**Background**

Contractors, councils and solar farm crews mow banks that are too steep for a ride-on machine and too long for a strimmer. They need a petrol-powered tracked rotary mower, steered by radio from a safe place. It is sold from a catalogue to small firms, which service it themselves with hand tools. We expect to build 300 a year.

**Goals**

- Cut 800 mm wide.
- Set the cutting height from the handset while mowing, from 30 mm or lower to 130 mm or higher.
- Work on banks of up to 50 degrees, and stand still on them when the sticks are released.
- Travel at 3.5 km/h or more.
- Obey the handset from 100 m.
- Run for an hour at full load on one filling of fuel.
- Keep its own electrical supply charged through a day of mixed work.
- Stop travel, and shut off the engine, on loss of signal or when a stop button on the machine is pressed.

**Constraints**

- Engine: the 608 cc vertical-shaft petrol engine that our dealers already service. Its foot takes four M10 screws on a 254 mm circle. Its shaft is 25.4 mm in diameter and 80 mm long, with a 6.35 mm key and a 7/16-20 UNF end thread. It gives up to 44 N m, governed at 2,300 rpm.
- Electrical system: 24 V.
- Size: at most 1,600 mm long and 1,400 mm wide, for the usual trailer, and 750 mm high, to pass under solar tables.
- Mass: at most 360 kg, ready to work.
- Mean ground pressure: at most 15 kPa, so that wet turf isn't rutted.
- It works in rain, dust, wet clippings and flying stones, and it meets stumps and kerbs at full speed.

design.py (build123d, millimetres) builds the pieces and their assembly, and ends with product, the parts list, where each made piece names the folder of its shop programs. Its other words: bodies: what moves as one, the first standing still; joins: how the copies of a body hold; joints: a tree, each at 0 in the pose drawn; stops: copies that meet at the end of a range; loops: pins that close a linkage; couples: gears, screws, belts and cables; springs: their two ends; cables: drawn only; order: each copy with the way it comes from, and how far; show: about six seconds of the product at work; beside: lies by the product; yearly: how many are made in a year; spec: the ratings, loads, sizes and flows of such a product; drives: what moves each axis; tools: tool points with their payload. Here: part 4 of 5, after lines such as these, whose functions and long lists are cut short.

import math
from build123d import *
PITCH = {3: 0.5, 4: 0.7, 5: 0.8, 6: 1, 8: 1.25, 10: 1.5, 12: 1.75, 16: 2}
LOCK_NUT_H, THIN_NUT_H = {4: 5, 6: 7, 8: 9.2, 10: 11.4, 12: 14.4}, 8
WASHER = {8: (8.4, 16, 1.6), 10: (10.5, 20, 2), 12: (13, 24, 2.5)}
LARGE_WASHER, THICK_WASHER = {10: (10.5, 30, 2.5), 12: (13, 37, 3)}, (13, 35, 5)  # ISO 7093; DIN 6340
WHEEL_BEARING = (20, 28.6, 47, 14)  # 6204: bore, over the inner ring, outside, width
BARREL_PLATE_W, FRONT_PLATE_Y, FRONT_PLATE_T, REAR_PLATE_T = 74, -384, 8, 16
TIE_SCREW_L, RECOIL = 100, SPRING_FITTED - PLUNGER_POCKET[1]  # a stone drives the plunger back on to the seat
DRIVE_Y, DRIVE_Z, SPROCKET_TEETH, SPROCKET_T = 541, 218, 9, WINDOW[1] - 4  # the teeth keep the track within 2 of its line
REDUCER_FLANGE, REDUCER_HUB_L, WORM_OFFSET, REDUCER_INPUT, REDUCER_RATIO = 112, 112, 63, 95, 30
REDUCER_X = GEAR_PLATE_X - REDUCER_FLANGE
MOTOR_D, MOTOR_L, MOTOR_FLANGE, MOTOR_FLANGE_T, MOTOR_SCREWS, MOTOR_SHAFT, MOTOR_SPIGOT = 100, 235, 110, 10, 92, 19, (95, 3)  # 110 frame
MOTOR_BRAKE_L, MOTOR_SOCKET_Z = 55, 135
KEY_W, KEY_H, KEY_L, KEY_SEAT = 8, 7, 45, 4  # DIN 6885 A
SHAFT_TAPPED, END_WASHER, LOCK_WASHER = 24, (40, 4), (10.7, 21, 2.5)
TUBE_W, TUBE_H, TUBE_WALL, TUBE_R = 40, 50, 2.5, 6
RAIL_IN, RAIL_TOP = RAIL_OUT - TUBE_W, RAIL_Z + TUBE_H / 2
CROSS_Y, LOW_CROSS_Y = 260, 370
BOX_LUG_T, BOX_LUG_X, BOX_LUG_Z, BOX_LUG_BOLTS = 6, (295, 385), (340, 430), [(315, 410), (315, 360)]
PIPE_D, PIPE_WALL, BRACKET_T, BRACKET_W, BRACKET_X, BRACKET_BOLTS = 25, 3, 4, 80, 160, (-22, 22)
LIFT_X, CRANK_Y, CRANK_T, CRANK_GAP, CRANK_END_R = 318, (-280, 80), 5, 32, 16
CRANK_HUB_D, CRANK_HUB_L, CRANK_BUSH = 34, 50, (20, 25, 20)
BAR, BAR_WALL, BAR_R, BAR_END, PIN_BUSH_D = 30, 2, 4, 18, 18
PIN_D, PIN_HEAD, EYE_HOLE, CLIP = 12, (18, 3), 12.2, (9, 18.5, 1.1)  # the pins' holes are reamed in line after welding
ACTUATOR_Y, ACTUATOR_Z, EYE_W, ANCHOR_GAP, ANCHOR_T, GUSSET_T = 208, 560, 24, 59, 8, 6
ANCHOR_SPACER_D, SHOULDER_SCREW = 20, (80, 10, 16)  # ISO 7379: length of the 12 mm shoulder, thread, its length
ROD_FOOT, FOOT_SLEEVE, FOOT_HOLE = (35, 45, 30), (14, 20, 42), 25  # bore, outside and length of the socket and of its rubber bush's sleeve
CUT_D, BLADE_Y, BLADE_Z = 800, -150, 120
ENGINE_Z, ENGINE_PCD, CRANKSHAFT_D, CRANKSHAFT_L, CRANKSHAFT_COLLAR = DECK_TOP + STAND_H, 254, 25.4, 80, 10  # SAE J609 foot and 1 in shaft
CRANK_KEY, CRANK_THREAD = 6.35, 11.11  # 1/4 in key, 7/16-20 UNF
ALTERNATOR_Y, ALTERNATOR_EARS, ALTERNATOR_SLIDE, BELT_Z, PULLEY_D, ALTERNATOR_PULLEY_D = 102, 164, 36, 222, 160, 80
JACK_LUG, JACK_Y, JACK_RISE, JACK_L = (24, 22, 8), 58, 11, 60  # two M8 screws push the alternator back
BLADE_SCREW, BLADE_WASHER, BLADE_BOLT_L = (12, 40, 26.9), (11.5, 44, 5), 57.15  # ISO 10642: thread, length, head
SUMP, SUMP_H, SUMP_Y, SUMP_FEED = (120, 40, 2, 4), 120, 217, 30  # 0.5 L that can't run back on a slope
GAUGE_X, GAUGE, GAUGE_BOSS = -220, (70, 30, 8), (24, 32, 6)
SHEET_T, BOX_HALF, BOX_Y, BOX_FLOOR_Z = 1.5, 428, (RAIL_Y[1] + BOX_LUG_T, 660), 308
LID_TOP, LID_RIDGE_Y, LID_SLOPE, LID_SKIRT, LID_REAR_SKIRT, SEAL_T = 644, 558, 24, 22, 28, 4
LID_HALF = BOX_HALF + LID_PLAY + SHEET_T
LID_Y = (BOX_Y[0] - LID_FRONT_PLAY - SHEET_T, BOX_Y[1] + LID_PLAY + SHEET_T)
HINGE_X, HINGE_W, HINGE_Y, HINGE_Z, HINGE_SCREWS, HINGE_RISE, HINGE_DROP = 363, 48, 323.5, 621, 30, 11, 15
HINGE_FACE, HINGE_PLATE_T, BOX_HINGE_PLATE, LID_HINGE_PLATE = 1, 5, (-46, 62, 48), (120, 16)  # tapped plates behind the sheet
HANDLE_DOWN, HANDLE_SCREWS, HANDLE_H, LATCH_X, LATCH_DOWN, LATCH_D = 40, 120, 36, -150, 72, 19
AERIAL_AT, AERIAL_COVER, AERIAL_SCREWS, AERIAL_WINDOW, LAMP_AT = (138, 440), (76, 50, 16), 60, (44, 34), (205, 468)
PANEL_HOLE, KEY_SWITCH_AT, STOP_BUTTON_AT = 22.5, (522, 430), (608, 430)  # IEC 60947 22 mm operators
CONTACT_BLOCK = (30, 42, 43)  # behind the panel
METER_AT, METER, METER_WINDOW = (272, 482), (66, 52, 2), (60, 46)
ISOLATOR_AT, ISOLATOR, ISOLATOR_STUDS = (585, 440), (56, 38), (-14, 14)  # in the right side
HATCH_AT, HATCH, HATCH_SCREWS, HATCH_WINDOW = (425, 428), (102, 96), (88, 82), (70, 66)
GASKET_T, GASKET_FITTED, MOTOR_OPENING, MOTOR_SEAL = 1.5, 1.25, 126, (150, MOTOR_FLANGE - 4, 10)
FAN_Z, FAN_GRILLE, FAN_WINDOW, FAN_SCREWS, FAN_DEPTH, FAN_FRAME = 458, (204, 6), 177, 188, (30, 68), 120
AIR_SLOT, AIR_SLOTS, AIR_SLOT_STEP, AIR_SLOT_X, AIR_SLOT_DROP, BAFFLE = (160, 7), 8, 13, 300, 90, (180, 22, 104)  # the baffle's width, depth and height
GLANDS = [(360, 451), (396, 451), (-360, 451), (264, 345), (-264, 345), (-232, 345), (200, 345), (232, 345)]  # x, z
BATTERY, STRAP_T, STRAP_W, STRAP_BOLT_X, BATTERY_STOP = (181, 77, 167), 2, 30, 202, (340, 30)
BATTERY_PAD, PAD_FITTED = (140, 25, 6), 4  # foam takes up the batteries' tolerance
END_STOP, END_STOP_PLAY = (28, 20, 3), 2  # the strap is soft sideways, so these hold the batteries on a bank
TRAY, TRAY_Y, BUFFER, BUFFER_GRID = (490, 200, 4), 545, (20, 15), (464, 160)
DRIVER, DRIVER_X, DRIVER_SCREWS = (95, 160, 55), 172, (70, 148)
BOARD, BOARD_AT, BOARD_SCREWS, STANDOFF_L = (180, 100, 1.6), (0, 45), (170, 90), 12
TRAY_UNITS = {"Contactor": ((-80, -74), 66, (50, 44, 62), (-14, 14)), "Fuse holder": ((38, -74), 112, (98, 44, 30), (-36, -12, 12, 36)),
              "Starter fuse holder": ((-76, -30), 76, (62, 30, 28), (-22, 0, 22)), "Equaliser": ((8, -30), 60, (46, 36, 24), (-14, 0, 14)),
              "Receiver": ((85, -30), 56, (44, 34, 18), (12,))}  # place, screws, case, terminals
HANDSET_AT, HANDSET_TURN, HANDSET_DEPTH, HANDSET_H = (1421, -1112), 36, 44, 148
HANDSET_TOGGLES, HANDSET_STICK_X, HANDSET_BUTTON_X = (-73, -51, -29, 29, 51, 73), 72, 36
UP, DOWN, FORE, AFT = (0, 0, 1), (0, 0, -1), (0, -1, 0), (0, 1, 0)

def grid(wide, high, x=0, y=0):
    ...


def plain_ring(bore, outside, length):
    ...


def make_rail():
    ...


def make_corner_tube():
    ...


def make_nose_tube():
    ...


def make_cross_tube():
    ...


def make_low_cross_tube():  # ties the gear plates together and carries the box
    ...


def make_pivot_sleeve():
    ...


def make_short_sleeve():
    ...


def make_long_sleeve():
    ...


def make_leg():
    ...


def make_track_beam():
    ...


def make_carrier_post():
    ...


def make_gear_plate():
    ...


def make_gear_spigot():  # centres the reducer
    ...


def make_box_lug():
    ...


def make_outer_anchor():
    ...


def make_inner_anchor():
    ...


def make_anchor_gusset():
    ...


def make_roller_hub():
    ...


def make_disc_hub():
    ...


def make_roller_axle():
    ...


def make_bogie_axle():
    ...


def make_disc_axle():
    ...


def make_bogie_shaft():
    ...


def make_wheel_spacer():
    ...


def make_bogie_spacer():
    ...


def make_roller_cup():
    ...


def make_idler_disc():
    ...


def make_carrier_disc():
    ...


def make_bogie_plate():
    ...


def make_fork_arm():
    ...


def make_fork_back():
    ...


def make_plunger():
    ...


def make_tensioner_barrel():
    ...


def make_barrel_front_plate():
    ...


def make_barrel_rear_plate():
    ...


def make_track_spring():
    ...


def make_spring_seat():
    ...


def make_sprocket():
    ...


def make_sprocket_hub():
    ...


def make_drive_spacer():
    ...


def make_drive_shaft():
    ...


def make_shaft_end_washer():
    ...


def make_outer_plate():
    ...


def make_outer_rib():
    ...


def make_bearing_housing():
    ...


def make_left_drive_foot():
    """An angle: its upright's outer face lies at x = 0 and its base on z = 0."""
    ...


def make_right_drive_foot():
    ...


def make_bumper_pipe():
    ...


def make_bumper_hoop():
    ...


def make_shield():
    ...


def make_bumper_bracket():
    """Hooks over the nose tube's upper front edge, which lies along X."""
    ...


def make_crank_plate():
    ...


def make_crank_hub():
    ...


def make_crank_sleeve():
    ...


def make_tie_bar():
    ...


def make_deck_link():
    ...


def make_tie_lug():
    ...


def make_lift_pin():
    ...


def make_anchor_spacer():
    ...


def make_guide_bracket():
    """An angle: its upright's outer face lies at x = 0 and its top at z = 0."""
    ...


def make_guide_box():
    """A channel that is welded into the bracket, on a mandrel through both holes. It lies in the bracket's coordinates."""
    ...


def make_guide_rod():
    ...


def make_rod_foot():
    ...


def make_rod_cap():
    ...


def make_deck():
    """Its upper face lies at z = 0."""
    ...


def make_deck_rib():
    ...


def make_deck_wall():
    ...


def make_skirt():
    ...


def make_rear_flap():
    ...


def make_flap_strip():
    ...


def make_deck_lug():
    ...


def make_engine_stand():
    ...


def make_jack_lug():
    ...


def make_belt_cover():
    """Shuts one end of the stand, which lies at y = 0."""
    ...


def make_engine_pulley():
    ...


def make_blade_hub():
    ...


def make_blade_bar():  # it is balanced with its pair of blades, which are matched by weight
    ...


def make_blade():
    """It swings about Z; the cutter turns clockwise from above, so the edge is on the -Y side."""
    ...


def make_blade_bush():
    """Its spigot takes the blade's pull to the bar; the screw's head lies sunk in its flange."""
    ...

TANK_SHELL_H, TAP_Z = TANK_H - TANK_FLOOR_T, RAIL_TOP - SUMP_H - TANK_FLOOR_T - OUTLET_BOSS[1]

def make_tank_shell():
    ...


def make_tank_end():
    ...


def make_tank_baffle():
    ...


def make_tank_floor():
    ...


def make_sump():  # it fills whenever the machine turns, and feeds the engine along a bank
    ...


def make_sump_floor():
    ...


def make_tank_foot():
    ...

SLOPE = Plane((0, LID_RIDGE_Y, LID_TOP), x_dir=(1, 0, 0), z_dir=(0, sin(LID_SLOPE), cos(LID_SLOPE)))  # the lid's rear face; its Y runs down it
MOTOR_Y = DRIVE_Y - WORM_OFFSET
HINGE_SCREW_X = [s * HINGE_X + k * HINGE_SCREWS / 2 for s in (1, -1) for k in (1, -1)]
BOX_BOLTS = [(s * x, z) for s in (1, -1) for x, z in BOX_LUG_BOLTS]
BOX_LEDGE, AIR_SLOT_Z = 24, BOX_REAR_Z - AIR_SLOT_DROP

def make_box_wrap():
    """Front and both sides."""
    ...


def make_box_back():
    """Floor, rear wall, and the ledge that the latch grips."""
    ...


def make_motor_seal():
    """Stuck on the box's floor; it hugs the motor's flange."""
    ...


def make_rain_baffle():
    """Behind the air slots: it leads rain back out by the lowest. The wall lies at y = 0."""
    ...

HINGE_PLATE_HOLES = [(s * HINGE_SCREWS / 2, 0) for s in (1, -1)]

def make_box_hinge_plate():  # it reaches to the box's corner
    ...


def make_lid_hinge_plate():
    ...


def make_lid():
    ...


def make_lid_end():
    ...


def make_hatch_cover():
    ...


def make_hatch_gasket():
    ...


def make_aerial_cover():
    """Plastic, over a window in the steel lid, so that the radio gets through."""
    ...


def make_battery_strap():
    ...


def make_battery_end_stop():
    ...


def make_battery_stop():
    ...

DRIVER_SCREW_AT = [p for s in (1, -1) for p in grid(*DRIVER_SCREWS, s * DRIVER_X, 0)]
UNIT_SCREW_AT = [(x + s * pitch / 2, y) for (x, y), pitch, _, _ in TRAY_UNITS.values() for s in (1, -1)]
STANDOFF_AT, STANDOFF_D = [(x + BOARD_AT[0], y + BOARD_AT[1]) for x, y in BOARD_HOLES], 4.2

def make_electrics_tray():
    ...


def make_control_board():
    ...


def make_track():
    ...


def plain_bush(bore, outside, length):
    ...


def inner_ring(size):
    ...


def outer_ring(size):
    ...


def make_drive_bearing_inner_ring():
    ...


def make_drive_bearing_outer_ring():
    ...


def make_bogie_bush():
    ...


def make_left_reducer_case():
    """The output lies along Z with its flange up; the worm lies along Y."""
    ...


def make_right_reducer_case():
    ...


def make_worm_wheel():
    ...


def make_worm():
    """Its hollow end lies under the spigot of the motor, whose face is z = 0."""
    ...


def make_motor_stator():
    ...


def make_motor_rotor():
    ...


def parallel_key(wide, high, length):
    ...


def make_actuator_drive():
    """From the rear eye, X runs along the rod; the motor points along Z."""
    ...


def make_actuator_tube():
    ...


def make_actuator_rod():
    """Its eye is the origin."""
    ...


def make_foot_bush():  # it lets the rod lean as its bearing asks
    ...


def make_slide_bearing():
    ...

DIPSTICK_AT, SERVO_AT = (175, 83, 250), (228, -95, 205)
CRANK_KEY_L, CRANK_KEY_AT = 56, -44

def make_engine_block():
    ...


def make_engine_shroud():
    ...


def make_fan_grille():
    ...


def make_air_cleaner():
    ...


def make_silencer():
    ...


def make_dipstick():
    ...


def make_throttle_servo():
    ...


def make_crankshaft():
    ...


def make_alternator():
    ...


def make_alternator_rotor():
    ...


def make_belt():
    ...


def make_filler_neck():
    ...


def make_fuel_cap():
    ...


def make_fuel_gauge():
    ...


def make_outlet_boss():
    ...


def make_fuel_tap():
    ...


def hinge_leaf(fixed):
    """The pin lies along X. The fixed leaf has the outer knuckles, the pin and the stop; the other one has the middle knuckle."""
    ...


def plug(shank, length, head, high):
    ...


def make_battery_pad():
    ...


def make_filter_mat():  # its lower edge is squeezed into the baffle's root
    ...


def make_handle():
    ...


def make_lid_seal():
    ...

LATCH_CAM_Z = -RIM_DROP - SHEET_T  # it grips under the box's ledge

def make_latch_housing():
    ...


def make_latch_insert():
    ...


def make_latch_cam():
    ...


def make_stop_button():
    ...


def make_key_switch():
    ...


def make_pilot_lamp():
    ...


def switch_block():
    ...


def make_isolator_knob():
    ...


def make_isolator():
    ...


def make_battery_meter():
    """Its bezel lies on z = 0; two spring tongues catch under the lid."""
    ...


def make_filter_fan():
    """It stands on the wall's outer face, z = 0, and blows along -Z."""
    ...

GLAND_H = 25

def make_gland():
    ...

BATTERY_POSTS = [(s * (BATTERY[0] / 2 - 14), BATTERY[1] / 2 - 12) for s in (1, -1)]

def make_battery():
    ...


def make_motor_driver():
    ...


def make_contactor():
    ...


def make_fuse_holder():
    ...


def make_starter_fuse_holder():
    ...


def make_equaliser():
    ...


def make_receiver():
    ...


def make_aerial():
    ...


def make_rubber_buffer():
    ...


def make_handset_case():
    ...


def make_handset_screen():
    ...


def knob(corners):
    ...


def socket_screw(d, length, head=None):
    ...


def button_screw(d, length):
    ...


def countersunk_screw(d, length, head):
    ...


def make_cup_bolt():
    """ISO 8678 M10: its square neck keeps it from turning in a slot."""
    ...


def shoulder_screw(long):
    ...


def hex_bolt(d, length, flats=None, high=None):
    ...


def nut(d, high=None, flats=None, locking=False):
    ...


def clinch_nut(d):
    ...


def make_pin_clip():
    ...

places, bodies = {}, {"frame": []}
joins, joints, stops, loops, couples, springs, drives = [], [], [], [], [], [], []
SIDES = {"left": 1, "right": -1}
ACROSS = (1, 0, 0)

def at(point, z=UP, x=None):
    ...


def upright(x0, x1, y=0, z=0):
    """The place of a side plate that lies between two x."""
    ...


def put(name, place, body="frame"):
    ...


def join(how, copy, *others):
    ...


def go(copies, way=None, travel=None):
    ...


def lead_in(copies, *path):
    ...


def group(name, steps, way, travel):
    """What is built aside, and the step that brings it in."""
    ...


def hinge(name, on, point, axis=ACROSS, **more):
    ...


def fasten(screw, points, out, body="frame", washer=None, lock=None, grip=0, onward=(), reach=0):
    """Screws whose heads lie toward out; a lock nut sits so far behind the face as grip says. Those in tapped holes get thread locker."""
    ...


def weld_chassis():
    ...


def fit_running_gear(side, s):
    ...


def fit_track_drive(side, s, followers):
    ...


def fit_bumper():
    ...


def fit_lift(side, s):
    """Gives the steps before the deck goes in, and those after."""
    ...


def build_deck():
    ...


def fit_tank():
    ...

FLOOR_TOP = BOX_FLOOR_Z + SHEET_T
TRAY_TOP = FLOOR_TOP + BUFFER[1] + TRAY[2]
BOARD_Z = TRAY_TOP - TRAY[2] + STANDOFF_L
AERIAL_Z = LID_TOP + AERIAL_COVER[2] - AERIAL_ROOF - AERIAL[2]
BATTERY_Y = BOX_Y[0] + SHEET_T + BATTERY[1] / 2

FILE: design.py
def fit_box():
    def operator(name, point, out, behind, body="frame"):
        return [go(put(name, at(point, out, AFT), body), out, 20), go(put(behind, at(Vector(point) - Vector(out) * SHEET_T, -Vector(out), AFT), body), -Vector(out), 16)]

    wrap, back = put("Box wrap", Location()), put("Box back", Location())
    stop = put("Battery stop", Pos(0, BATTERY_Y + BATTERY[1] / 2 + PAD_FITTED, FLOOR_TOP))
    beside_strap = LOW_CROSS_Y + STRAP_W / 2 + 3 + END_STOP[0] / 2
    end_stops = [put("Battery end stop", at((s * (BATTERY[0] + END_STOP_PLAY), beside_strap, FLOOR_TOP), UP, (0, -s, 0))) for s in (1, -1)]
    sill = AIR_SLOT_Z - (AIR_SLOTS - 1) / 2 * AIR_SLOT_STEP - AIR_SLOT[1] / 2 - 1
    baffles = [put("Rain baffle", Pos(s * AIR_SLOT_X, BOX_Y[1] - SHEET_T, sill)) for s in (1, -1)]
    plates = [put("Box hinge plate", at((s * HINGE_X, BOX_Y[0] + SHEET_T, HINGE_Z - HINGE_DROP), AFT, (s, 0, 0))) for s in (1, -1)]
    join("weld", back, wrap, stop, *end_stops, *baffles)  # the stops and the baffles are spot welded
    join("weld", wrap, *plates)
    hatch, fan_screws = BOX_HALF + GASKET_FITTED, grid(FAN_SCREWS, FAN_SCREWS, 0, FAN_Z)
    hatch_nuts = [put("Clinch nut M4", at((BOX_HALF - SHEET_T, y, z), (-1, 0, 0))) for y, z in grid(*HATCH_SCREWS, *HATCH_AT)]
    fan_nuts = [put("Clinch nut M4", at((x, BOX_Y[1] - SHEET_T, z), FORE)) for x, z in fan_screws]
    seals = [put("Motor seal", Pos(s * REDUCER_X, MOTOR_Y, FLOOR_TOP)) for s in (1, -1)]
    join("press", wrap, *hatch_nuts)
    join("press", back, *fan_nuts)
    mats = [put("Filter mat", Pos(s * AIR_SLOT_X, BOX_Y[1] - SHEET_T, sill)) for s in (1, -1)]
    join("glue", back, *seals, *mats)
    box = [go(wrap), go(plates, AFT, 10), *group("box back", [go(back), go([stop, *end_stops], UP, 10), go(baffles + fan_nuts, FORE, 10)], AFT, 340), go(hatch_nuts, (-1, 0, 0), 10), go(seals, UP, 20),
           *(lead_in(mat, (0, -4, 5), (-s * (BAFFLE[0] + 5), 0, 0), (0, -60, 0), (0, 0, 200)) for s, mat in zip((1, -1), mats)),
           *operator("Isolator knob", (-BOX_HALF, *ISOLATOR_AT), (-1, 0, 0), "Isolator"),
           *operator("Key switch", (BOX_HALF, *KEY_SWITCH_AT), ACROSS, "Key contact block"), *operator("Stop button", (BOX_HALF, *STOP_BUTTON_AT), ACROSS, "Stop contact block"),
           go(put("Hatch gasket", upright(BOX_HALF, BOX_HALF + GASKET_T, *HATCH_AT)), ACROSS, 10), go(put("Hatch cover", upright(hatch, hatch + SHEET_T, *HATCH_AT)), ACROSS, 10),
           *fasten("Button screw M4x10", [(hatch + SHEET_T, y, z) for y, z in grid(*HATCH_SCREWS, *HATCH_AT)], ACROSS)]
    buffers = grid(*BUFFER_GRID, 0, TRAY_Y)
    box += [go([put("Rubber buffer", Pos(x, y, FLOOR_TOP)) for x, y in buffers], UP, 10), *fasten("Button screw M6x8", [(x, y, BOX_FLOOR_Z) for x, y in buffers], DOWN)]
    steps = group("box", box, UP, 260) + fasten("Hex bolt M8x20", [(x, BOX_Y[0] + SHEET_T, z) for x, z in BOX_BOLTS], AFT, "frame", "Washer M8", "Lock nut M8", SHEET_T + BOX_LUG_T, [(0, 20, 0), (0, 0, 300)])
    for x, z in GLANDS:
        steps += [lead_in(put("Cable gland", at((x, BOX_Y[0], z), FORE)), (0, -12, 0), (0, 0, 250) if z > RAIL_TOP else (0, 0, -150)), go(put("Gland nut", at((x, BOX_Y[0] + SHEET_T, z), AFT)), AFT, 10)]
    blank = put("Gland plug", at((GLANDS[1][0], BOX_Y[0] - GLAND_H, GLANDS[1][1]), FORE))
    join("press", blank, "Cable gland-2")  # the spare gland's rubber is tightened on it
    steps.append(go(blank, FORE, 22))

    def on_tray(points, z):
        return [(x, TRAY_Y + y, z) for x, y in points]

    tray, standoffs = put("Electrics tray", Pos(0, TRAY_Y, TRAY_TOP - TRAY[2])), [put("Stand off", Pos(p)) for p in on_tray(STANDOFF_AT, TRAY_TOP - TRAY[2])]
    join("press", tray, *standoffs)
    units = [put("Motor driver", Pos(s * DRIVER_X, TRAY_Y, TRAY_TOP)) for s in (1, -1)] + [put(name, Pos(x, TRAY_Y + y, TRAY_TOP)) for name, ((x, y), *_) in TRAY_UNITS.items()]
    electrics = [go(tray), go(standoffs, DOWN, 15), go(units, UP, 10), *fasten("Button screw M4x10", on_tray(DRIVER_SCREW_AT + UNIT_SCREW_AT, TRAY_TOP + 3), UP),
                 go(put("Control board", Pos(*on_tray([BOARD_AT], BOARD_Z)[0])), UP, 10), *fasten("Pan screw M3x6", on_tray(STANDOFF_AT, BOARD_Z + BOARD[2]), UP)]
    steps += [{"group": "electrics", "steps": electrics}, lead_in("@electrics", (0, 0, 30), (0, -30, 0), (0, 0, 320)), *fasten("Button screw M6x10", [(x, y, TRAY_TOP) for x, y in buffers], UP)]
    steps += [go(put("Filter fan", at((0, BOX_Y[1], FAN_Z), AFT, ACROSS)), AFT, FAN_DEPTH[1] + 5), *fasten("Button screw M4x12", [(x, BOX_Y[1] + FAN_GRILLE[1], z) for x, z in fan_screws], AFT)]
    long, wide, high = BATTERY
    strap = put("Battery strap", Pos(0, LOW_CROSS_Y, FLOOR_TOP))
    behind = [put("Battery pad", at((s * long / 2, BATTERY_Y + wide / 2 + PAD_FITTED, FLOOR_TOP + 17), FORE, ACROSS)) for s in (1, -1)]
    above = [put("Battery pad", at((s * long / 2, LOW_CROSS_Y, FLOOR_TOP + high + PAD_FITTED), DOWN, ACROSS)) for s in (1, -1)]
    beside = [put("Battery pad", at((s * (long + PAD_FITTED), LOW_CROSS_Y, FLOOR_TOP + high / 2), (-s, 0, 0), UP)) for s in (1, -1)]
    join("glue", stop, *behind)  # all are self-adhesive
    join("glue", strap, *above, *beside)
    steps += [go(behind, UP, 340), *(go(put("Battery", Pos(s * long / 2, BATTERY_Y, FLOOR_TOP)), UP, 340) for s in (1, -1)), *group("strap", [go(strap), go(above + beside, AFT, 40)], UP, 340),
              *fasten("Socket screw M8x65", [(s * STRAP_BOLT_X, LOW_CROSS_Y, FLOOR_TOP + STRAP_T) for s in (1, -1)], UP, lock="Lock nut M8", grip=STRAP_T + SHEET_T + TUBE_H)]

    lid, ends = put("Lid", Location(), "lid"), [put("Lid end", upright(s * LID_HALF, s * (LID_HALF - SHEET_T)), "lid") for s in (1, -1)]
    seal, normal, latch = put("Lid seal", Location(), "lid"), SLOPE.z_dir, SLOPE.location * Pos(LATCH_X, LATCH_DOWN, 0)
    join("weld", lid, *ends)
    plates = [put("Lid hinge plate", at((s * HINGE_X, LID_Y[0] + SHEET_T, HINGE_Z + HINGE_RISE), AFT, ACROSS), "lid") for s in (1, -1)]
    hood, aerial = put("Aerial cover", Pos(*AERIAL_AT, LID_TOP), "lid"), put("Aerial", Pos(*AERIAL_AT, AERIAL_Z), "lid")
    meter = put("Battery meter", Pos(*METER_AT, LID_TOP), "lid")
    join("snap", meter, lid)
    join("glue", lid, seal)
    join("glue", hood, aerial)  # both are self-adhesive
    join("glue", lid, hood)  # bedded in sealant, and held by its screws
    join("weld", lid, *plates)
    cover = [go(lid), go(plates, AFT, 10), go(ends[0], ACROSS, 20), go(ends[1], (-1, 0, 0), 20), go(seal, DOWN, 80), *operator("Pilot lamp", (*LAMP_AT, LID_TOP), UP, "Lamp block", "lid"),
             go(meter, UP, 25), go(put("Handle", SLOPE.location * Pos(0, HANDLE_DOWN, 0), "lid"), normal, 10),
             *fasten("Button screw M6x10", [SLOPE.from_local_coords((s * HANDLE_SCREWS / 2, HANDLE_DOWN, -SHEET_T)) for s in (1, -1)], -normal, "lid"),
             *group("aerial", [go(hood), go(aerial, DOWN, 20)], UP, 10),
             go([put("Tapping screw", at((AERIAL_AT[0] + s * AERIAL_SCREWS / 2, AERIAL_AT[1], LID_TOP - SHEET_T), DOWN), "lid") for s in (1, -1)], DOWN, 15),
             go([put("Latch housing", latch, "lid"), put("Latch insert", latch, "latch")], normal, 20), go(put("Latch nut", latch * Pos(0, 0, -SHEET_T - 4), "lid"), -normal, 15),
             go(put("Latch cam", latch * Pos(0, 0, LATCH_CAM_Z) * Rot(0, 0, -90), "latch"), -normal, 10), *fasten("Button screw M5x10", [(latch * Pos(0, 0, LATCH_CAM_Z - 3)).position], -normal, "latch")]
    steps += group("lid", cover, UP, 60)
    for s in (1, -1):
        place = Pos(s * HINGE_X, HINGE_Y, HINGE_Z)
        steps.append(go([put("Hinge box leaf", place), put("Hinge lid leaf", place, "lid")], FORE, 20))
    hinge("latch", "lid", latch.position, normal, range=[0, 90], holds_by=["Latch insert-1", "Latch housing-1"])
    hinge("lid", "frame", (0, HINGE_Y, HINGE_Z), range=[0, 90], holds_by=["Hinge box leaf-1", "Hinge lid leaf-1"])
    stops.append({"joint": "lid", "at": 90, "between": ["Hinge lid leaf-1", "Hinge box leaf-1"]})
    steps += fasten("Button screw M5x20", [(x, HINGE_Y + HINGE_FACE, HINGE_Z - HINGE_DROP) for x in HINGE_SCREW_X], FORE)
    steps += fasten("Button screw M5x12", [(x, HINGE_Y + HINGE_FACE, HINGE_Z + HINGE_RISE) for x in HINGE_SCREW_X], FORE, "lid")
    return steps


def stand_handset():
    place = Pos(*HANDSET_AT, 0) * Rot(0, 0, HANDSET_TURN) * Rot(90, 0, 0)
    parts = [("Handset case", 0, 0, 0), ("Handset screen", 0, 83, 0), ("Handset stop", 0, 123, 2), ("Handset knob", 0, 38, 0), ("Handset start button", -HANDSET_BUTTON_X, 38, 0),
             ("Handset off button", HANDSET_BUTTON_X, 38, 0), *(("Handset toggle", x, 123, 2) for x in HANDSET_TOGGLES), *(("Handset stick", s * HANDSET_STICK_X, 72, 4) for s in (1, -1))]
    return [put(name, place * Pos(*point)) for name, *point in parts]


order = weld_chassis()
for side, s in SIDES.items():
    gear_steps, track_wheels = fit_running_gear(side, s)
    order += gear_steps + fit_track_drive(side, s, track_wheels)
lifts = [fit_lift(side, s) for side, s in SIDES.items()]
order += fit_bumper() + fit_tank() + lifts[0][0] + lifts[1][0] + build_deck() + lifts[0][1] + lifts[1][1] + fit_box()
handset = stand_handset()
order.append(go(handset, UP, 10))

# Supply rails
#   24 V: two 12 V 20 Ah batteries in series, with the isolator in the minus lead. 35 mm2 lead to the fuse block, where every circuit has its fuse:
#     200 A, 35 mm2: the contactor, and behind it both motor drivers (2 x 75 A, 2 x 125 A peak). J5 precharges them, by a lead with a 3 A fuse at the stud.
#     100 A, 16 mm2: the 28 V 70 A alternator, which stays on the batteries if the drives' fuse opens.
#     15 A, 2.5 mm2: the equaliser, and the control board (J1), whose own 10 A fuse guards the 1.25 mm2 leads that leave it.
#   SAFE, 24 V behind key switch and stop button (J4): all relay coils, contactor, brakes, fan, lamp, meter and the 5 V 2 A converter.
#   12 V, from the lower battery: 100 A, 16 mm2 to the starter; 10 A to its solenoid (by K3) and to the equaliser, which puts back what a start takes.
#   One 25 mm2 earth lead serves alternator and engine; no thin wire lies beside it.
# Loads and inputs
#   Track motors: three 10 mm2 phases and a Hall lead from their drivers. Drivers: speed, direction, enable and their speed pulses on J7 and J8.
#   Contactor: K5, by J5. Brakes: K7, by J13; they close with the stick centred, and open only once the live drivers give torque.
#   Lift actuators: K1 and K6 run one each and K2 reverses both, by J2 and J3; their potentiometers keep them in step and set the height.
#   Engine: solenoid by K3, and K4 shorts the magneto to the engine (J6); throttle servo: J10. Receiver: J9. Lamp and meter: J11. Fan: J14.
BOARD_PLUGS = {"J1": (-71, -41), "J2": (-56, -41), "J3": (-33, -41), "J4": (-10.5, -41), "J5": (9, -41), "J13": (27, -41), "J6": (50, -41),
               "J7": (83, 3), "J9": (83, 21), "J10": (83, 32), "J11": (70, 20), "J8": (-83, 14), "J14": (-83, 32)}  # pin 1 of each


def cable(d, colour, *points):
    """points: (place, direction) on the frame, or (place, direction, body)."""
    return {"d": d, "finish": f"{colour} rubber", "through": [[p[2] if len(p) > 2 else "frame", list(p[0]), list(Vector(p[1]).normalized())] for p in points]}


def arch(d, colour, start, end, top):
    """A lead that rises from one upright terminal and comes down on another."""
    middle, way = (Vector(start) + Vector(end)) / 2, Vector(end) - Vector(start)
    return cable(d, colour, (start, UP), ((middle.X, middle.Y, top), (way.X, way.Y, 0)), (end, DOWN))


def wire_up():
    def post(s, k):
        return s * BATTERY[0] / 2 + BATTERY_POSTS[k][0], BATTERY_Y + BATTERY_POSTS[k][1], FLOOR_TOP + BATTERY[2] + 6

    def stud(name, k):
        (x, y), _, size, studs = TRAY_UNITS[name]
        return x + studs[k], TRAY_Y + y, TRAY_TOP + size[2] + 8

    def terminal(s, k):
        return s * DRIVER_X + s * (k - 2) * 18, TRAY_Y - 50, TRAY_TOP + DRIVER[2] - 4

    def plug(name):
        return BOARD_AT[0] + BOARD_PLUGS[name][0], TRAY_Y + BOARD_AT[1] + BOARD_PLUGS[name][1], BOARD_Z + BOARD[2] + 2

    def gland(k):
        return [((GLANDS[k][0], y, GLANDS[k][1]), FORE) for y in (BOX_Y[0] + 14, BOX_Y[0] - 28)]

    def over_hinge(x):
        """A lead to the lid runs along the hinges' line, so that it twists and isn't pulled."""
        return [((x - 220, BOX_Y[0] + 24, HINGE_Z + 4), ACROSS), ((x - 20, BOX_Y[0] + 56, LID_TOP - 20), (1, 0.6, 0), "lid")]

    def engine(x, y, z, way):
        return (x, BLADE_Y + y, ENGINE_Z + z), way, "deck"

    def isolator(k):
        return -BOX_HALF + SHEET_T + ISOLATOR[1] + 10, ISOLATOR_AT[0] + ISOLATOR_STUDS[k], ISOLATOR_AT[1]

    plus, minus, tap, earth, left = post(1, 0), post(-1, 1), post(-1, 0), isolator(1), (-1, 0, 0)
    level, lamp, switched = Vector(0, 0, -3), Vector(*LAMP_AT, LID_TOP - 30), stud("Contactor", 1)
    leads = [cable(11, "red", (Vector(tap) + level + (6, 0, 0), ACROSS), (Vector(post(1, 1)) + level - (6, 0, 0), ACROSS)),
             arch(11, "red", plus, stud("Fuse holder", 3), 550), cable(11, "red", (stud("Fuse holder", 0), UP), ((-46, 455, 445), left), (stud("Contactor", 0), DOWN)),
             arch(11, "red", switched, terminal(1, 0), 455),
             cable(11, "red", (switched, UP), ((-101, 483, 435), (-1, 0.35, 0)), (Vector(terminal(-1, 0)) + (0, 0, 18), DOWN), (terminal(-1, 0), DOWN)),
             cable(11, "black", (minus, UP), ((-205, 480, 560), (-0.3, 1, 0)), ((-270, 566, 470), (-1, 0.3, -0.7)), (isolator(0), left)),
             cable(11, "black", (earth, ACROSS), ((-205, 545, 455), (1, -1, 0)), (terminal(-1, 1), DOWN)),
             cable(11, "black", (earth, ACROSS), ((-130, 560, 490), (1, -0.2, 0)), ((80, 515, 470), (1, -0.2, -0.3)), (terminal(1, 1), DOWN)),
             arch(4, "red", stud("Fuse holder", 1), Vector(plug("J1")) - (5, 0, 0), 415), arch(4, "black", terminal(-1, 1), plug("J1"), 420),
             arch(3, "red", stud("Fuse holder", 1), stud("Equaliser", 2), 395), arch(3, "red", stud("Starter fuse holder", 1), stud("Equaliser", 1), 400),
             arch(3, "black", terminal(-1, 1), stud("Equaliser", 0), 435), arch(3, "red", stud("Starter fuse holder", 1), plug("J6"), 410),
             arch(4, "black", plug("J5"), Vector(stud("Contactor", 1)) + (-14, 16, -8), 440), arch(3, "red", Vector(plug("J5")) + (8, 0, 0), switched, 450),
             arch(3, "black", plug("J9"), stud("Receiver", 0), 405), cable(3, "black", (plug("J14"), UP), ((-FAN_FRAME / 2, BOX_Y[1] - 50, FAN_Z - 45), ACROSS)),
             cable(2, "black", (Vector(stud("Receiver", 0)) - (24, 0, 8), UP), ((-70, 430, 585), (-1, -0.6, 0.5)), *over_hinge(AERIAL_AT[0]), ((*AERIAL_AT, AERIAL_Z), UP, "lid")),
             cable(5, "black", (plug("J11"), UP), ((60, 550, 480), (-0.3, -1, 1)), ((-20, 450, 595), (-0.4, -1, 0.4)), *over_hinge(LAMP_AT[0]), (lamp - (0, CONTACT_BLOCK[0] / 2, 0), AFT, "lid")),
             cable(3, "black", (lamp + (CONTACT_BLOCK[1] / 2, 0, 0), ACROSS, "lid"), ((*METER_AT, LID_TOP - 20), UP, "lid"))]
    inside = BOX_HALF - SHEET_T - CONTACT_BLOCK[2]
    key = Vector(inside + 12, KEY_SWITCH_AT[0] + CONTACT_BLOCK[0] / 2, KEY_SWITCH_AT[1])
    leads += [cable(4, "black", (plug("J4"), UP), ((70, 560, 430), (1, 0.1, 0.2)), ((inside, *STOP_BUTTON_AT), ACROSS)),
              cable(4, "black", ((key.X, STOP_BUTTON_AT[0] - CONTACT_BLOCK[0] / 2, key.Z - 10), FORE), (key - (0, 0, 10), FORE)),
              cable(4, "black", (Vector(plug("J4")) + (4, 0, 0), UP), ((200, 565, 465), ACROSS), ((365, 570, 445), (1, 0, -0.1)), (key + (0, 0, 10), FORE))]
    for side, s in SIDES.items():
        out, socket = (s, 0, 0), Vector(s * (REDUCER_X - MOTOR_FLANGE / 2), MOTOR_Y, DRIVE_Z + REDUCER_INPUT + MOTOR_SOCKET_Z)
        leads += [*(cable(6.5, colour, (terminal(s, k), UP), (socket + (0, 12 * (k - 3), 12 - 12 * (k - 2)), out)) for k, colour in ((2, "yellow"), (3, "green"), (4, "blue"))),
                  cable(4, "black", ((s * (DRIVER_X + 25), TRAY_Y - 35, TRAY_TOP + DRIVER[2] - 12), UP), (socket + (0, 14, 14), out)),
                  cable(4, "black", (Vector(plug("J13")) + (6 + 4 * s, 0, 0), UP), ((s * 150, 520, 500), (s, -0.3, 0)), (socket + (0, 0, 16), out)),
                  arch(5, "black", plug("J7" if s > 0 else "J8"), (s * (DRIVER_X - 25), TRAY_Y - 35, TRAY_TOP + DRIVER[2] - 12), 420),
                  cable(8, "black", (plug("J2" if s > 0 else "J3"), UP), ((s * 160, 450, 585), (s, -0.5, 0)), ((s * 335, 390, 500), (s * 0.6, -0.4, -1)), *gland(0 if s > 0 else 2),
                        ((s * 322, 250, 468), (-s * 0.2, -1, 0.1)), ((s * 318, 170, 485), (0, -0.6, 1)), ((s * LIFT_X, ACTUATOR_Y - 45, ACTUATOR_Z - 28), UP, f"{side} actuator"))]
    alternator = Vector(0, ALTERNATOR_Y, ENGINE_Z)  # every lead to the deck stands in a bow, with slack for its travel
    leads += [cable(9, "red", (stud("Fuse holder", 2), UP), ((130, 440, 440), (1, -0.2, 0)), ((248, 405, 378), (0.4, -0.8, -0.7)), *gland(3),
                    ((110, 70, ENGINE_Z + 170), (-1, -0.4, 0.2), "deck"), (alternator + (0, -30, 126), DOWN, "deck")),
              cable(9.5, "black", (terminal(1, 1), UP), ((200, 450, 465), (1, -1, 0)), ((230, 405, 405), (0, -0.2, -1)), *gland(7), ((180, 90, 320), (-1, -0.4, 0), "deck"), (alternator + (66, 0, 70), (-1, 0, -0.3), "deck")),
              cable(9.5, "black", (alternator + (0, -66, 60), FORE, "deck"), engine(0, 135, 60, FORE)),  # the starter's way back
              cable(9, "black", (Vector(plug("J6")) + (12, 0, 0), UP), ((-130, 445, 455), (-1, -0.3, 0)), ((-248, 405, 380), (-0.4, -0.8, -0.7)), *gland(4),
                    ((-235, 90, 385), (0.3, -1, 0), "deck"), engine(-130, 130, 70, (1, -0.8, 0)), engine(-100, 105, 70, (1, -0.8, 0))),
              arch(8, "red", tap, stud("Starter fuse holder", 2), 535),
              cable(8, "red", (stud("Starter fuse holder", 0), UP), ((-160, 465, 475), (-1, -0.7, 0)), ((-228, 412, 420), (0, -0.1, -1)), *gland(5),
                    ((-140, 90, 420), FORE, "deck"), engine(-142, 76, 90, (0.2, -1, 0))),
              cable(6, "black", (plug("J10"), UP), ((120, 510, 470), (0.5, -1, 0)), ((200, 412, 378), (0.1, -0.8, -0.7)), *gland(6), ((228, 110, 280), FORE, "deck"),
                    engine(226, 20, 190, (0, -1, 0.4)), engine(241, SERVO_AT[1] + 30, SERVO_AT[2] + 20, FORE)),
              cable(10, "black", ((28, SUMP_Y, TAP_Z - 20), ACROSS), ((150, 212, 290), (1, -0.3, 0.2)), ((205, 20, 372), (0, -1, 0), "deck"),
                    engine(207, -60, 110, FORE), engine(180, -205, 110, FORE))]  # fuel hose
    return leads


cables = wire_up()


def copies(name, piece):
    return [place * piece for place in places[name]]


if __name__ == "__main__":
    assembly = Compound(children=[
        *copies("Rail", make_rail()),  # Rail
        *copies("Corner tube", make_corner_tube()),  # Corner tube
        *copies("Nose tube", make_nose_tube()),  # Nose tube
        *copies("Cross tube", make_cross_tube()),  # Cross tube
        *copies("Low cross tube", make_low_cross_tube()),  # Low cross tube
        *copies("Pivot sleeve", make_pivot_sleeve()),  # Pivot sleeve
        *copies("Short sleeve", make_short_sleeve()),  # Short sleeve
        *copies("Long sleeve", make_long_sleeve()),  # Long sleeve
        *copies("Leg", make_leg()),  # Leg
        *copies("Track beam", make_track_beam()),  # Track beam
        *copies("Carrier post", make_carrier_post()),  # Carrier post
        *copies("Gear plate", make_gear_plate()),  # Gear plate
        *copies("Gear spigot", make_gear_spigot()),  # Gear spigot
        *copies("Box lug", make_box_lug()),  # Box lug
        *copies("Outer anchor", make_outer_anchor()),  # Outer anchor
        *copies("Inner anchor", make_inner_anchor()),  # Inner anchor
        *copies("Anchor gusset", make_anchor_gusset()),  # Anchor gusset
        *copies("Tensioner barrel", make_tensioner_barrel()),  # Tensioner barrel
        *copies("Barrel front plate", make_barrel_front_plate()),  # Barrel front plate
        *copies("Barrel rear plate", make_barrel_rear_plate()),  # Barrel rear plate
        *copies("Roller hub", make_roller_hub()),  # Roller hub
        *copies("Disc hub", make_disc_hub()),  # Disc hub
        *copies("Roller cup", make_roller_cup()),  # Roller cup
        *copies("Idler disc", make_idler_disc()),  # Idler disc
        *copies("Carrier disc", make_carrier_disc()),  # Carrier disc
        *copies("Roller axle", make_roller_axle()),  # Roller axle
        *copies("Bogie axle", make_bogie_axle()),  # Bogie axle
        *copies("Disc axle", make_disc_axle()),  # Disc axle
        *copies("Bogie shaft", make_bogie_shaft()),  # Bogie shaft
        *copies("Wheel spacer", make_wheel_spacer()),  # Wheel spacer
        *copies("Bogie spacer", make_bogie_spacer()),  # Bogie spacer
        *copies("Bogie plate", make_bogie_plate()),  # Bogie plate
        *copies("Fork arm", make_fork_arm()),  # Fork arm
        *copies("Fork back", make_fork_back()),  # Fork back
        *copies("Plunger", make_plunger()),  # Plunger
        *copies("Track spring", make_track_spring()),  # Track spring
        *copies("Spring seat", make_spring_seat()),  # Spring seat
        *copies("Sprocket", make_sprocket()),  # Sprocket
        *copies("Sprocket hub", make_sprocket_hub()),  # Sprocket hub
        *copies("Drive shaft", make_drive_shaft()),  # Drive shaft
        *copies("Drive spacer", make_drive_spacer()),  # Drive spacer
        *copies("Shaft end washer", make_shaft_end_washer()),  # Shaft end washer
        *copies("Outer plate", make_outer_plate()),  # Outer plate
        *copies("Outer rib", make_outer_rib()),  # Outer rib
        *copies("Bearing housing", make_bearing_housing()),  # Bearing housing
        *copies("Left drive foot", make_left_drive_foot()),  # Left drive foot
        *copies("Right drive foot", make_right_drive_foot()),  # Right drive foot
        *copies("Bumper pipe", make_bumper_pipe()),  # Bumper pipe
        *copies("Bumper hoop", make_bumper_hoop()),  # Bumper hoop
        *copies("Shield", make_shield()),  # Shield
        *copies("Bumper bracket", make_bumper_bracket()),  # Bumper bracket
        *copies("Crank plate", make_crank_plate()),  # Crank plate
        *copies("Crank hub", make_crank_hub()),  # Crank hub
        *copies("Crank sleeve", make_crank_sleeve()),  # Crank sleeve
        *copies("Tie bar", make_tie_bar()),  # Tie bar
        *copies("Tie lug", make_tie_lug()),  # Tie lug
        *copies("Deck link", make_deck_link()),  # Deck link
        *copies("Lift pin", make_lift_pin()),  # Lift pin
        *copies("Anchor spacer", make_anchor_spacer()),  # Anchor spacer
        *copies("Guide bracket", make_guide_bracket()),  # Guide bracket
        *copies("Guide box", make_guide_box()),  # Guide box
        *copies("Guide rod", make_guide_rod()),  # Guide rod
        *copies("Rod foot", make_rod_foot()),  # Rod foot
        *copies("Rod cap", make_rod_cap()),  # Rod cap
        *copies("Deck", make_deck()),  # Deck
        *copies("Deck wall", make_deck_wall()),  # Deck wall
        *copies("Deck rib", make_deck_rib()),  # Deck rib
        *copies("Deck lug", make_deck_lug()),  # Deck lug
        *copies("Skirt", make_skirt()),  # Skirt
        *copies("Rear flap", make_rear_flap()),  # Rear flap
        *copies("Flap strip", make_flap_strip()),  # Flap strip
        *copies("Engine stand", make_engine_stand()),  # Engine stand
        *copies("Jack lug", make_jack_lug()),  # Jack lug
        *copies("Belt cover", make_belt_cover()),  # Belt cover
        *copies("Engine pulley", make_engine_pulley()),  # Engine pulley
        *copies("Blade hub", make_blade_hub()),  # Blade hub
        *copies("Blade bar", make_blade_bar()),  # Blade bar
        *copies("Blade", make_blade()),  # Blade
        *copies("Blade bush", make_blade_bush()),  # Blade bush
        *copies("Tank shell", make_tank_shell()),  # Tank shell
        *copies("Tank end", make_tank_end()),  # Tank end
        *copies("Tank floor", make_tank_floor()),  # Tank floor
        *copies("Tank baffle", make_tank_baffle()),  # Tank baffle
        *copies("Sump", make_sump()),  # Sump
        *copies("Sump floor", make_sump_floor()),  # Sump floor
        *copies("Tank foot", make_tank_foot()),  # Tank foot
        *copies("Box wrap", make_box_wrap()),  # Box wrap
        *copies("Box back", make_box_back()),  # Box back
        *copies("Lid", make_lid()),  # Lid
        *copies("Lid end", make_lid_end()),  # Lid end
        *copies("Rain baffle", make_rain_baffle()),  # Rain baffle
        *copies("Box hinge plate", make_box_hinge_plate()),  # Box hinge plate
        *copies("Lid hinge plate", make_lid_hinge_plate()),  # Lid hinge plate
        *copies("Hatch cover", make_hatch_cover()),  # Hatch cover
        *copies("Hatch gasket", make_hatch_gasket()),  # Hatch gasket
        *copies("Motor seal", make_motor_seal()),  # Motor seal
        *copies("Aerial cover", make_aerial_cover()),  # Aerial cover
        *copies("Battery strap", make_battery_strap()),  # Battery strap
        *copies("Battery stop", make_battery_stop()),  # Battery stop
        *copies("Battery end stop", make_battery_end_stop()),  # Battery end stop
        *copies("Electrics tray", make_electrics_tray()),  # Electrics tray
        *copies("Control board", make_control_board()),  # Control board
        *copies("Track", make_track()),  # Track
        *copies("Wheel bearing inner ring", inner_ring(WHEEL_BEARING)),  # Wheel bearing inner ring
        *copies("Wheel bearing outer ring", outer_ring(WHEEL_BEARING)),  # Wheel bearing outer ring
        *copies("Drive bearing inner ring", make_drive_bearing_inner_ring()),  # Drive bearing inner ring
        *copies("Drive bearing outer ring", make_drive_bearing_outer_ring()),  # Drive bearing outer ring
        *copies("Bogie bush", make_bogie_bush()),  # Bogie bush
        *copies("Crank bush", plain_bush(*CRANK_BUSH)),  # Crank bush
        *copies("Pin bush", plain_bush(PIN_D, PIN_BUSH_D, BAR)),  # Pin bush
        *copies("Left reducer case", make_left_reducer_case()),  # Left reducer case
        *copies("Right reducer case", make_right_reducer_case()),  # Right reducer case
        *copies("Worm wheel", make_worm_wheel()),  # Worm wheel
        *copies("Worm", make_worm()),  # Worm
        *copies("Motor stator", make_motor_stator()),  # Motor stator
        *copies("Motor rotor", make_motor_rotor()),  # Motor rotor
        *copies("Drive key", parallel_key(KEY_W, KEY_H, KEY_L)),  # Drive key
        *copies("Actuator drive", make_actuator_drive()),  # Actuator drive
        *copies("Actuator tube", make_actuator_tube()),  # Actuator tube
        *copies("Actuator rod", make_actuator_rod()),  # Actuator rod
        *copies("Slide bearing", make_slide_bearing()),  # Slide bearing
        *copies("Foot bush", make_foot_bush()),  # Foot bush
        *copies("Foot bush sleeve", plain_ring(*FOOT_SLEEVE)),  # Foot bush sleeve
        *copies("Engine block", make_engine_block()),  # Engine block
        *copies("Engine shroud", make_engine_shroud()),  # Engine shroud
        *copies("Fan grille", make_fan_grille()),  # Fan grille
        *copies("Air cleaner", make_air_cleaner()),  # Air cleaner
        *copies("Silencer", make_silencer()),  # Silencer
        *copies("Dipstick", make_dipstick()),  # Dipstick
        *copies("Throttle servo", make_throttle_servo()),  # Throttle servo
        *copies("Crankshaft", make_crankshaft()),  # Crankshaft
        *copies("Crank key", parallel_key(CRANK_KEY, CRANK_KEY, CRANK_KEY_L)),  # Crank key
        *copies("Blade washer", plain_ring(*BLADE_WASHER)),  # Blade washer
        *copies("Shoulder screw", shoulder_screw(SHOULDER_SCREW[0])),  # Shoulder screw

        *copies("Tie screw", shoulder_screw(TIE_SCREW_L)),  # Tie screw
        *copies("Cup bolt", make_cup_bolt()),  # Cup bolt
        *copies("Pipe plug", plug(PIPE_D - 2 * PIPE_WALL + 0.08, 12, PIPE_D, 3)),  # Pipe plug
        *copies("Gland plug", plug(10.04, 20, 12, 2)),  # Gland plug
        *copies("Battery pad", make_battery_pad()),  # Battery pad
        *copies("Blade bolt", hex_bolt(CRANK_THREAD, BLADE_BOLT_L, 15.9, 7.1)),  # Blade bolt
        *copies("Alternator", make_alternator()),  # Alternator
        *copies("Alternator rotor", make_alternator_rotor()),  # Alternator rotor
        *copies("Belt", make_belt()),  # Belt
        *copies("Filler neck", make_filler_neck()),  # Filler neck
        *copies("Fuel cap", make_fuel_cap()),  # Fuel cap
        *copies("Outlet boss", make_outlet_boss()),  # Outlet boss
        *copies("Fuel tap", make_fuel_tap()),  # Fuel tap
        *copies("Gauge boss", plain_ring(*GAUGE_BOSS)),  # Gauge boss
        *copies("Fuel gauge", make_fuel_gauge()),  # Fuel gauge
        *copies("Hinge box leaf", hinge_leaf(True)),  # Hinge box leaf
        *copies("Hinge lid leaf", hinge_leaf(False)),  # Hinge lid leaf
        *copies("Handle", make_handle()),  # Handle
        *copies("Lid seal", make_lid_seal()),  # Lid seal
        *copies("Latch housing", make_latch_housing()),  # Latch housing
        *copies("Latch insert", make_latch_insert()),  # Latch insert
        *copies("Latch nut", nut(LATCH_D, 4, 22)),  # Latch nut
        *copies("Latch cam", make_latch_cam()),  # Latch cam
        *copies("Stop button", make_stop_button()),  # Stop button
        *copies("Key switch", make_key_switch()),  # Key switch
        *copies("Pilot lamp", make_pilot_lamp()),  # Pilot lamp
        *copies("Key contact block", switch_block()),  # Key contact block
        *copies("Stop contact block", switch_block()),  # Stop contact block
        *copies("Lamp block", switch_block()),  # Lamp block
        *copies("Battery meter", make_battery_meter()),  # Battery meter
        *copies("Isolator knob", make_isolator_knob()),  # Isolator knob
        *copies("Isolator", make_isolator()),  # Isolator
        *copies("Filter fan", make_filter_fan()),  # Filter fan
        *copies("Filter mat", make_filter_mat()),  # Filter mat
        *copies("Cable gland", make_gland()),  # Cable gland
        *copies("Gland nut", nut(16, THIN_NUT_H)),  # Gland nut
        *copies("Battery", make_battery()),  # Battery
        *copies("Motor driver", make_motor_driver()),  # Motor driver
        *copies("Contactor", make_contactor()),  # Contactor
        *copies("Fuse holder", make_fuse_holder()),  # Fuse holder
        *copies("Starter fuse holder", make_starter_fuse_holder()),  # Starter fuse holder
        *copies("Equaliser", make_equaliser()),  # Equaliser
        *copies("Receiver", make_receiver()),  # Receiver
        *copies("Aerial", make_aerial()),  # Aerial
        *copies("Lock washer", plain_ring(*LOCK_WASHER)),  # Lock washer
        *copies("Rubber buffer", make_rubber_buffer()),  # Rubber buffer
        *copies("Stand off", plain_ring(3, STANDOFF_D, STANDOFF_L)),  # Stand off
        *copies("Handset case", make_handset_case()),  # Handset case
        *copies("Handset screen", make_handset_screen()),  # Handset screen
        *copies("Handset stop", knob([(10, 0), (10, 8), (14, 8), (14, 14), (10, 17)])),  # Handset stop
        *copies("Handset knob", knob([(10, 0), (10, 3), (7, 3), (6, 15)])),  # Handset knob
        *copies("Handset start button", knob([(10, 0), (10, 3), (7, 3), (7, 6)])),  # Handset start button
        *copies("Handset off button", knob([(10, 0), (10, 3), (7, 3), (7, 6)])),  # Handset off button
        *copies("Handset toggle", knob([(5, 0), (5, 3), (1.5, 3), (2.5, 18)])),  # Handset toggle
        *copies("Handset stick", knob([(2.5, 0), (2.5, 14), (5, 14), (5, 28)])),  # Handset stick
        *copies("Pin clip", make_pin_clip()),  # Pin clip
        *copies("Large washer M12", plain_ring(*LARGE_WASHER[12])),  # Large washer M12
        *copies("Thick washer M12", plain_ring(*THICK_WASHER)),  # Thick washer M12
        *copies("Large washer M10", plain_ring(*LARGE_WASHER[10])),  # Large washer M10
        *copies("Clinch nut M4", clinch_nut(4)),  # Clinch nut M4
        *copies("Clinch nut M6", clinch_nut(6)),  # Clinch nut M6
        *copies("Nut M8", nut(8)),  # Nut M8
        *copies("Countersunk screw M12x40", countersunk_screw(*BLADE_SCREW)),  # Countersunk screw M12x40
        *copies("Thin nut M16", nut(16, THIN_NUT_H)),  # Thin nut M16
        *copies("Pan screw M3x6", socket_screw(3, 6, (5.6, 2.4))),  # Pan screw M3x6
        *copies("Tapping screw", socket_screw(3.9, 9.5, (7.5, 2.8))),  # Tapping screw
        *copies("Button screw M4x10", button_screw(4, 10)),  # Button screw M4x10
        *copies("Button screw M4x12", button_screw(4, 12)),  # Button screw M4x12
        *copies("Button screw M5x10", button_screw(5, 10)),  # Button screw M5x10
        *copies("Button screw M5x12", button_screw(5, 12)),  # Button screw M5x12
        *copies("Button screw M5x20", button_screw(5, 20)),  # Button screw M5x20
        *copies("Button screw M6x8", button_screw(6, 8)),  # Button screw M6x8
        *copies("Button screw M6x10", button_screw(6, 10)),  # Button screw M6x10
        *copies("Button screw M6x16", button_screw(6, 16)),  # Button screw M6x16
        *copies("Button screw M6x20", button_screw(6, 20)),  # Button screw M6x20
        *copies("Button screw M8x60", button_screw(8, 60)),  # Button screw M8x60
        *copies("Button screw M10x25", button_screw(10, 25)),  # Button screw M10x25
        *copies("Hex bolt M6x12", hex_bolt(6, 12)),  # Hex bolt M6x12
        *copies("Hex bolt M8x20", hex_bolt(8, 20)),  # Hex bolt M8x20
        *copies("Hex bolt M8x55", hex_bolt(8, 55)),  # Hex bolt M8x55
        *copies("Hex bolt M8x60", hex_bolt(8, 60)),  # Hex bolt M8x60
        *copies("Hex bolt M8x65", hex_bolt(8, 65)),  # Hex bolt M8x65
        *copies("Hex bolt M10x25", hex_bolt(10, 25)),  # Hex bolt M10x25
        *copies("Hex bolt M10x60", hex_bolt(10, 60)),  # Hex bolt M10x60
        *copies("Hex bolt M12x25", hex_bolt(12, 25)),  # Hex bolt M12x25
        *copies("Hex bolt M12x120", hex_bolt(12, 120)),  # Hex bolt M12x120
        *copies("Hex bolt M16x80", hex_bolt(16, 80)),  # Hex bolt M16x80
        *copies("Lock nut M6", nut(6, locking=True)),  # Lock nut M6
        *copies("Lock nut M8", nut(8, locking=True)),  # Lock nut M8
        *copies("Lock nut M10", nut(10, locking=True)),  # Lock nut M10
        *copies("Lock nut M12", nut(12, locking=True)),  # Lock nut M12
        *copies("Socket screw M5x16", socket_screw(5, 16)),  # Socket screw M5x16
        *copies("Socket screw M8x12", socket_screw(8, 12)),  # Socket screw M8x12
        *copies("Socket screw M8x20", socket_screw(8, 20)),  # Socket screw M8x20
        *copies("Socket screw M8x65", socket_screw(8, 65)),  # Socket screw M8x65
        *copies("Socket screw M10x25", socket_screw(10, 25)),  # Socket screw M10x25
        *copies("Socket screw M10x35", socket_screw(10, 35)),  # Socket screw M10x35
        *copies("Socket screw M12x25", socket_screw(12, 25)),  # Socket screw M12x25
        *copies("Washer M8", plain_ring(*WASHER[8])),  # Washer M8
        *copies("Washer M10", plain_ring(*WASHER[10])),  # Washer M10
        *copies("Washer M12", plain_ring(*WASHER[12])),  # Washer M12
    ])

ORANGE, BLACK, ZINC, BLACKENED = "#e8581c paint", "black paint", "zinc steel", "blackened steel"
S235, S355, DC01, C45, WEAR, ALUMINIUM, RUBBER = "mild steel S235", "structural steel S355", "steel DC01", "steel C45", "wear steel 450 HB", "aluminium 6061-T6", "rubber NR"
REDUCER = "worm reducer NMRV 063, ratio 30, FB flange, 25 mm hollow shaft, input for a 110 frame"
MOTOR = "brushless motor 24 V 1500 W 3000 rpm with Hall sensors and a spring-applied brake"
ACTUATOR = "linear actuator 24 V 60 W, 2500 N, 100 mm stroke, self-locking, with limit switches and a position potentiometer"
ENGINE = "petrol engine 608 cc, vertical shaft, with 12 V starter, fuel pump, silencer and throttle servo"
ALTERNATOR = "self-exciting alternator 28 V 70 A with regulator and 80 mm SPZ pulley"
FOOT_BUSH = "rubber bush 14 x 35 x 30 with a bonded steel sleeve 42 long"
HINGE, LATCH, HANDSET = "offset torque hinge 48 x 44, 4 N m, 90 degree stop", "quarter-turn latch with wing, detent and stops", "2.4 GHz radio handset with emergency stop"


def made(folder, material, finish):
    return {"folder": folder, "material": material, "finish": finish}


def bought(name, material, finish, grams, threads=None):
    return {"bought": name, "material": material, "finish": finish, "grams": grams} | ({"threads": threads} if threads else {})


def thread(d, mouth, way, length, male=False, pitch=None):
    return {"male": male, "d": d, "pitch": pitch or PITCH[d], "from": list(mouth), "to": list(Vector(mouth) + Vector(way) * length)}


REDUCER_THREADS = [thread(8, (x, REDUCER_INPUT, z), FORE, 12) for x, z in grid(MOTOR_SCREWS, MOTOR_SCREWS, -WORM_OFFSET)]
HINGE_PLATE_THREADS = [thread(5, (x, y, 0), UP, HINGE_PLATE_T) for x, y in HINGE_PLATE_HOLES]
OPERATOR_THREAD, BLOCK_THREAD = [thread(22, (0, 0, 0), DOWN, 14, True, 1)], [thread(22, (0, 0, 0), UP, 14, pitch=1)]

product = {
    "name": "Radio-controlled tracked slope mower, 800 mm cut",
    "yearly": 300,
    "pieces": {
        "Rail": made("rail", S235, ORANGE),
        "Corner tube": made("corner_tube", S235, ORANGE),
        "Nose tube": made("nose_tube", S235, ORANGE),
        "Cross tube": made("cross_tube", S235, ORANGE),
        "Low cross tube": made("low_cross_tube", S235, ORANGE),
        "Pivot sleeve": made("pivot_sleeve", S235, ORANGE),
        "Short sleeve": made("short_sleeve", S235, ORANGE),
        "Long sleeve": made("long_sleeve", S235, ORANGE),
        "Leg": made("leg", S235, ORANGE),
        "Track beam": made("track_beam", S355, ORANGE),
        "Carrier post": made("carrier_post", S355, ORANGE),
        "Gear plate": made("gear_plate", S355, ORANGE),
        "Gear spigot": made("gear_spigot", S355, ORANGE),
        "Box lug": made("box_lug", S355, ORANGE),
        "Outer anchor": made("outer_anchor", S355, ORANGE),
        "Inner anchor": made("inner_anchor", S355, ORANGE),
        "Anchor gusset": made("anchor_gusset", S355, ORANGE),
        "Tensioner barrel": made("tensioner_barrel", S235, ORANGE),
        "Barrel front plate": made("barrel_front_plate", S355, ORANGE),
        "Barrel rear plate": made("barrel_rear_plate", S355, ORANGE) | {"threads": [thread(16, (0, 0, 0), UP, REAR_PLATE_T)]},
        "Roller hub": made("roller_hub", S355, BLACK),
        "Disc hub": made("disc_hub", S355, BLACK),
        "Roller cup": made("roller_cup", DC01, BLACK),
        "Idler disc": made("idler_disc", S355, BLACK),
        "Carrier disc": made("carrier_disc", S355, BLACK),
        "Roller axle": made("roller_axle", C45, ZINC),
        "Bogie axle": made("bogie_axle", C45, ZINC),
        "Disc axle": made("disc_axle", C45, ZINC),
        "Bogie shaft": made("bogie_shaft", C45, ZINC),
        "Wheel spacer": made("wheel_spacer", S235, ZINC),
        "Bogie spacer": made("bogie_spacer", S235, ZINC),
        "Bogie plate": made("bogie_plate", S355, BLACK),
        "Fork arm": made("fork_arm", S355, BLACK),
        "Fork back": made("fork_back", S355, BLACK),
        "Plunger": made("plunger", S355, BLACK),
        "Track spring": made("track_spring", "spring steel", BLACKENED),
        "Spring seat": made("spring_seat", C45, ZINC),
        "Sprocket": made("sprocket", WEAR, BLACK),
        "Sprocket hub": made("sprocket_hub", C45, BLACKENED),
        "Drive shaft": made("drive_shaft", C45, BLACKENED),
        "Drive spacer": made("drive_spacer", S235, ZINC),
        "Shaft end washer": made("shaft_end_washer", S355, ZINC),
        "Outer plate": made("outer_plate", S355, BLACK),
        "Outer rib": made("outer_rib", S235, BLACK),
        "Bearing housing": made("bearing_housing", ALUMINIUM, "aluminium"),
        "Left drive foot": made("left_drive_foot", S355, BLACK),
        "Right drive foot": made("right_drive_foot", S355, BLACK),
        "Bumper pipe": made("bumper_pipe", S355, BLACK),
        "Bumper hoop": made("bumper_hoop", S355, BLACK),
        "Shield": made("shield", DC01, BLACK),
        "Bumper bracket": made("bumper_bracket", S355, BLACK),
        "Crank plate": made("crank_plate", S355, BLACK),
        "Crank hub": made("crank_hub", S355, BLACK),
        "Crank sleeve": made("crank_sleeve", C45, ZINC),
        "Tie bar": made("tie_bar", S235, BLACK),
        "Tie lug": made("tie_lug", S355, BLACK),
        "Deck link": made("deck_link", S235, BLACK),
        "Lift pin": made("lift_pin", C45, ZINC),
        "Anchor spacer": made("anchor_spacer", S235, ZINC),
        "Guide bracket": made("guide_bracket", S355, BLACK),
        "Guide box": made("guide_box", S355, BLACK),
        "Guide rod": made("guide_rod", "hardened shaft steel", "chrome"),
        "Rod foot": made("rod_foot", S235, BLACK),
        "Rod cap": made("rod_cap", ALUMINIUM, "aluminium"),
        "Deck": made("deck", S355, BLACK),
        "Deck wall": made("deck_wall", S355, BLACK),
        "Deck rib": made("deck_rib", S235, BLACK),
        "Deck lug": made("deck_lug", S355, BLACK),
        "Skirt": made("skirt", RUBBER, "black rubber"),
        "Rear flap": made("rear_flap", RUBBER, "black rubber"),
        "Flap strip": made("flap_strip", S355, BLACK),
        "Engine stand": made("engine_stand", S355, BLACK),
        "Jack lug": made("jack_lug", S355, BLACK) | {"threads": [thread(8, (0, JACK_RISE, 0), UP, JACK_LUG[2])]},
        "Belt cover": made("belt_cover", DC01, BLACK),
        "Engine pulley": made("engine_pulley", C45, ZINC),
        "Blade hub": made("blade_hub", C45, BLACKENED),
        "Blade bar": made("blade_bar", S355, BLACK),
        "Blade": made("blade", WEAR, BLACK),
        "Blade bush": made("blade_bush", C45, BLACKENED),
        "Tank shell": made("tank_shell", DC01, BLACK),
        "Tank end": made("tank_end", DC01, BLACK),
        "Tank floor": made("tank_floor", DC01, BLACK),
        "Tank baffle": made("tank_baffle", DC01, BLACK),
        "Sump": made("sump", S235, BLACK),
        "Sump floor": made("sump_floor", DC01, BLACK),
        "Tank foot": made("tank_foot", S355, BLACK),
        "Box wrap": made("box_wrap", DC01, ORANGE),
        "Box back": made("box_back", DC01, ORANGE),
        "Lid": made("lid", DC01, ORANGE),
        "Lid end": made("lid_end", DC01, ORANGE),
        "Rain baffle": made("rain_baffle", DC01, ORANGE),
        "Box hinge plate": made("box_hinge_plate", S355, ORANGE) | {"threads": HINGE_PLATE_THREADS},
        "Lid hinge plate": made("lid_hinge_plate", S355, ORANGE) | {"threads": HINGE_PLATE_THREADS},
        "Hatch cover": made("hatch_cover", DC01, BLACK),
        "Hatch gasket": made("hatch_gasket", "rubber EPDM", "black rubber"),
        "Motor seal": made("motor_seal", "foam", "black rubber"),
        "Aerial cover": made("aerial_cover", "ASA", "#e8581c plastic"),
        "Battery strap": made("battery_strap", DC01, ZINC),
        "Battery stop": made("battery_stop", DC01, ORANGE),
        "Battery end stop": made("battery_end_stop", S355, ORANGE),
        "Electrics tray": made("electrics_tray", "aluminium 5052-H32", "aluminium"),
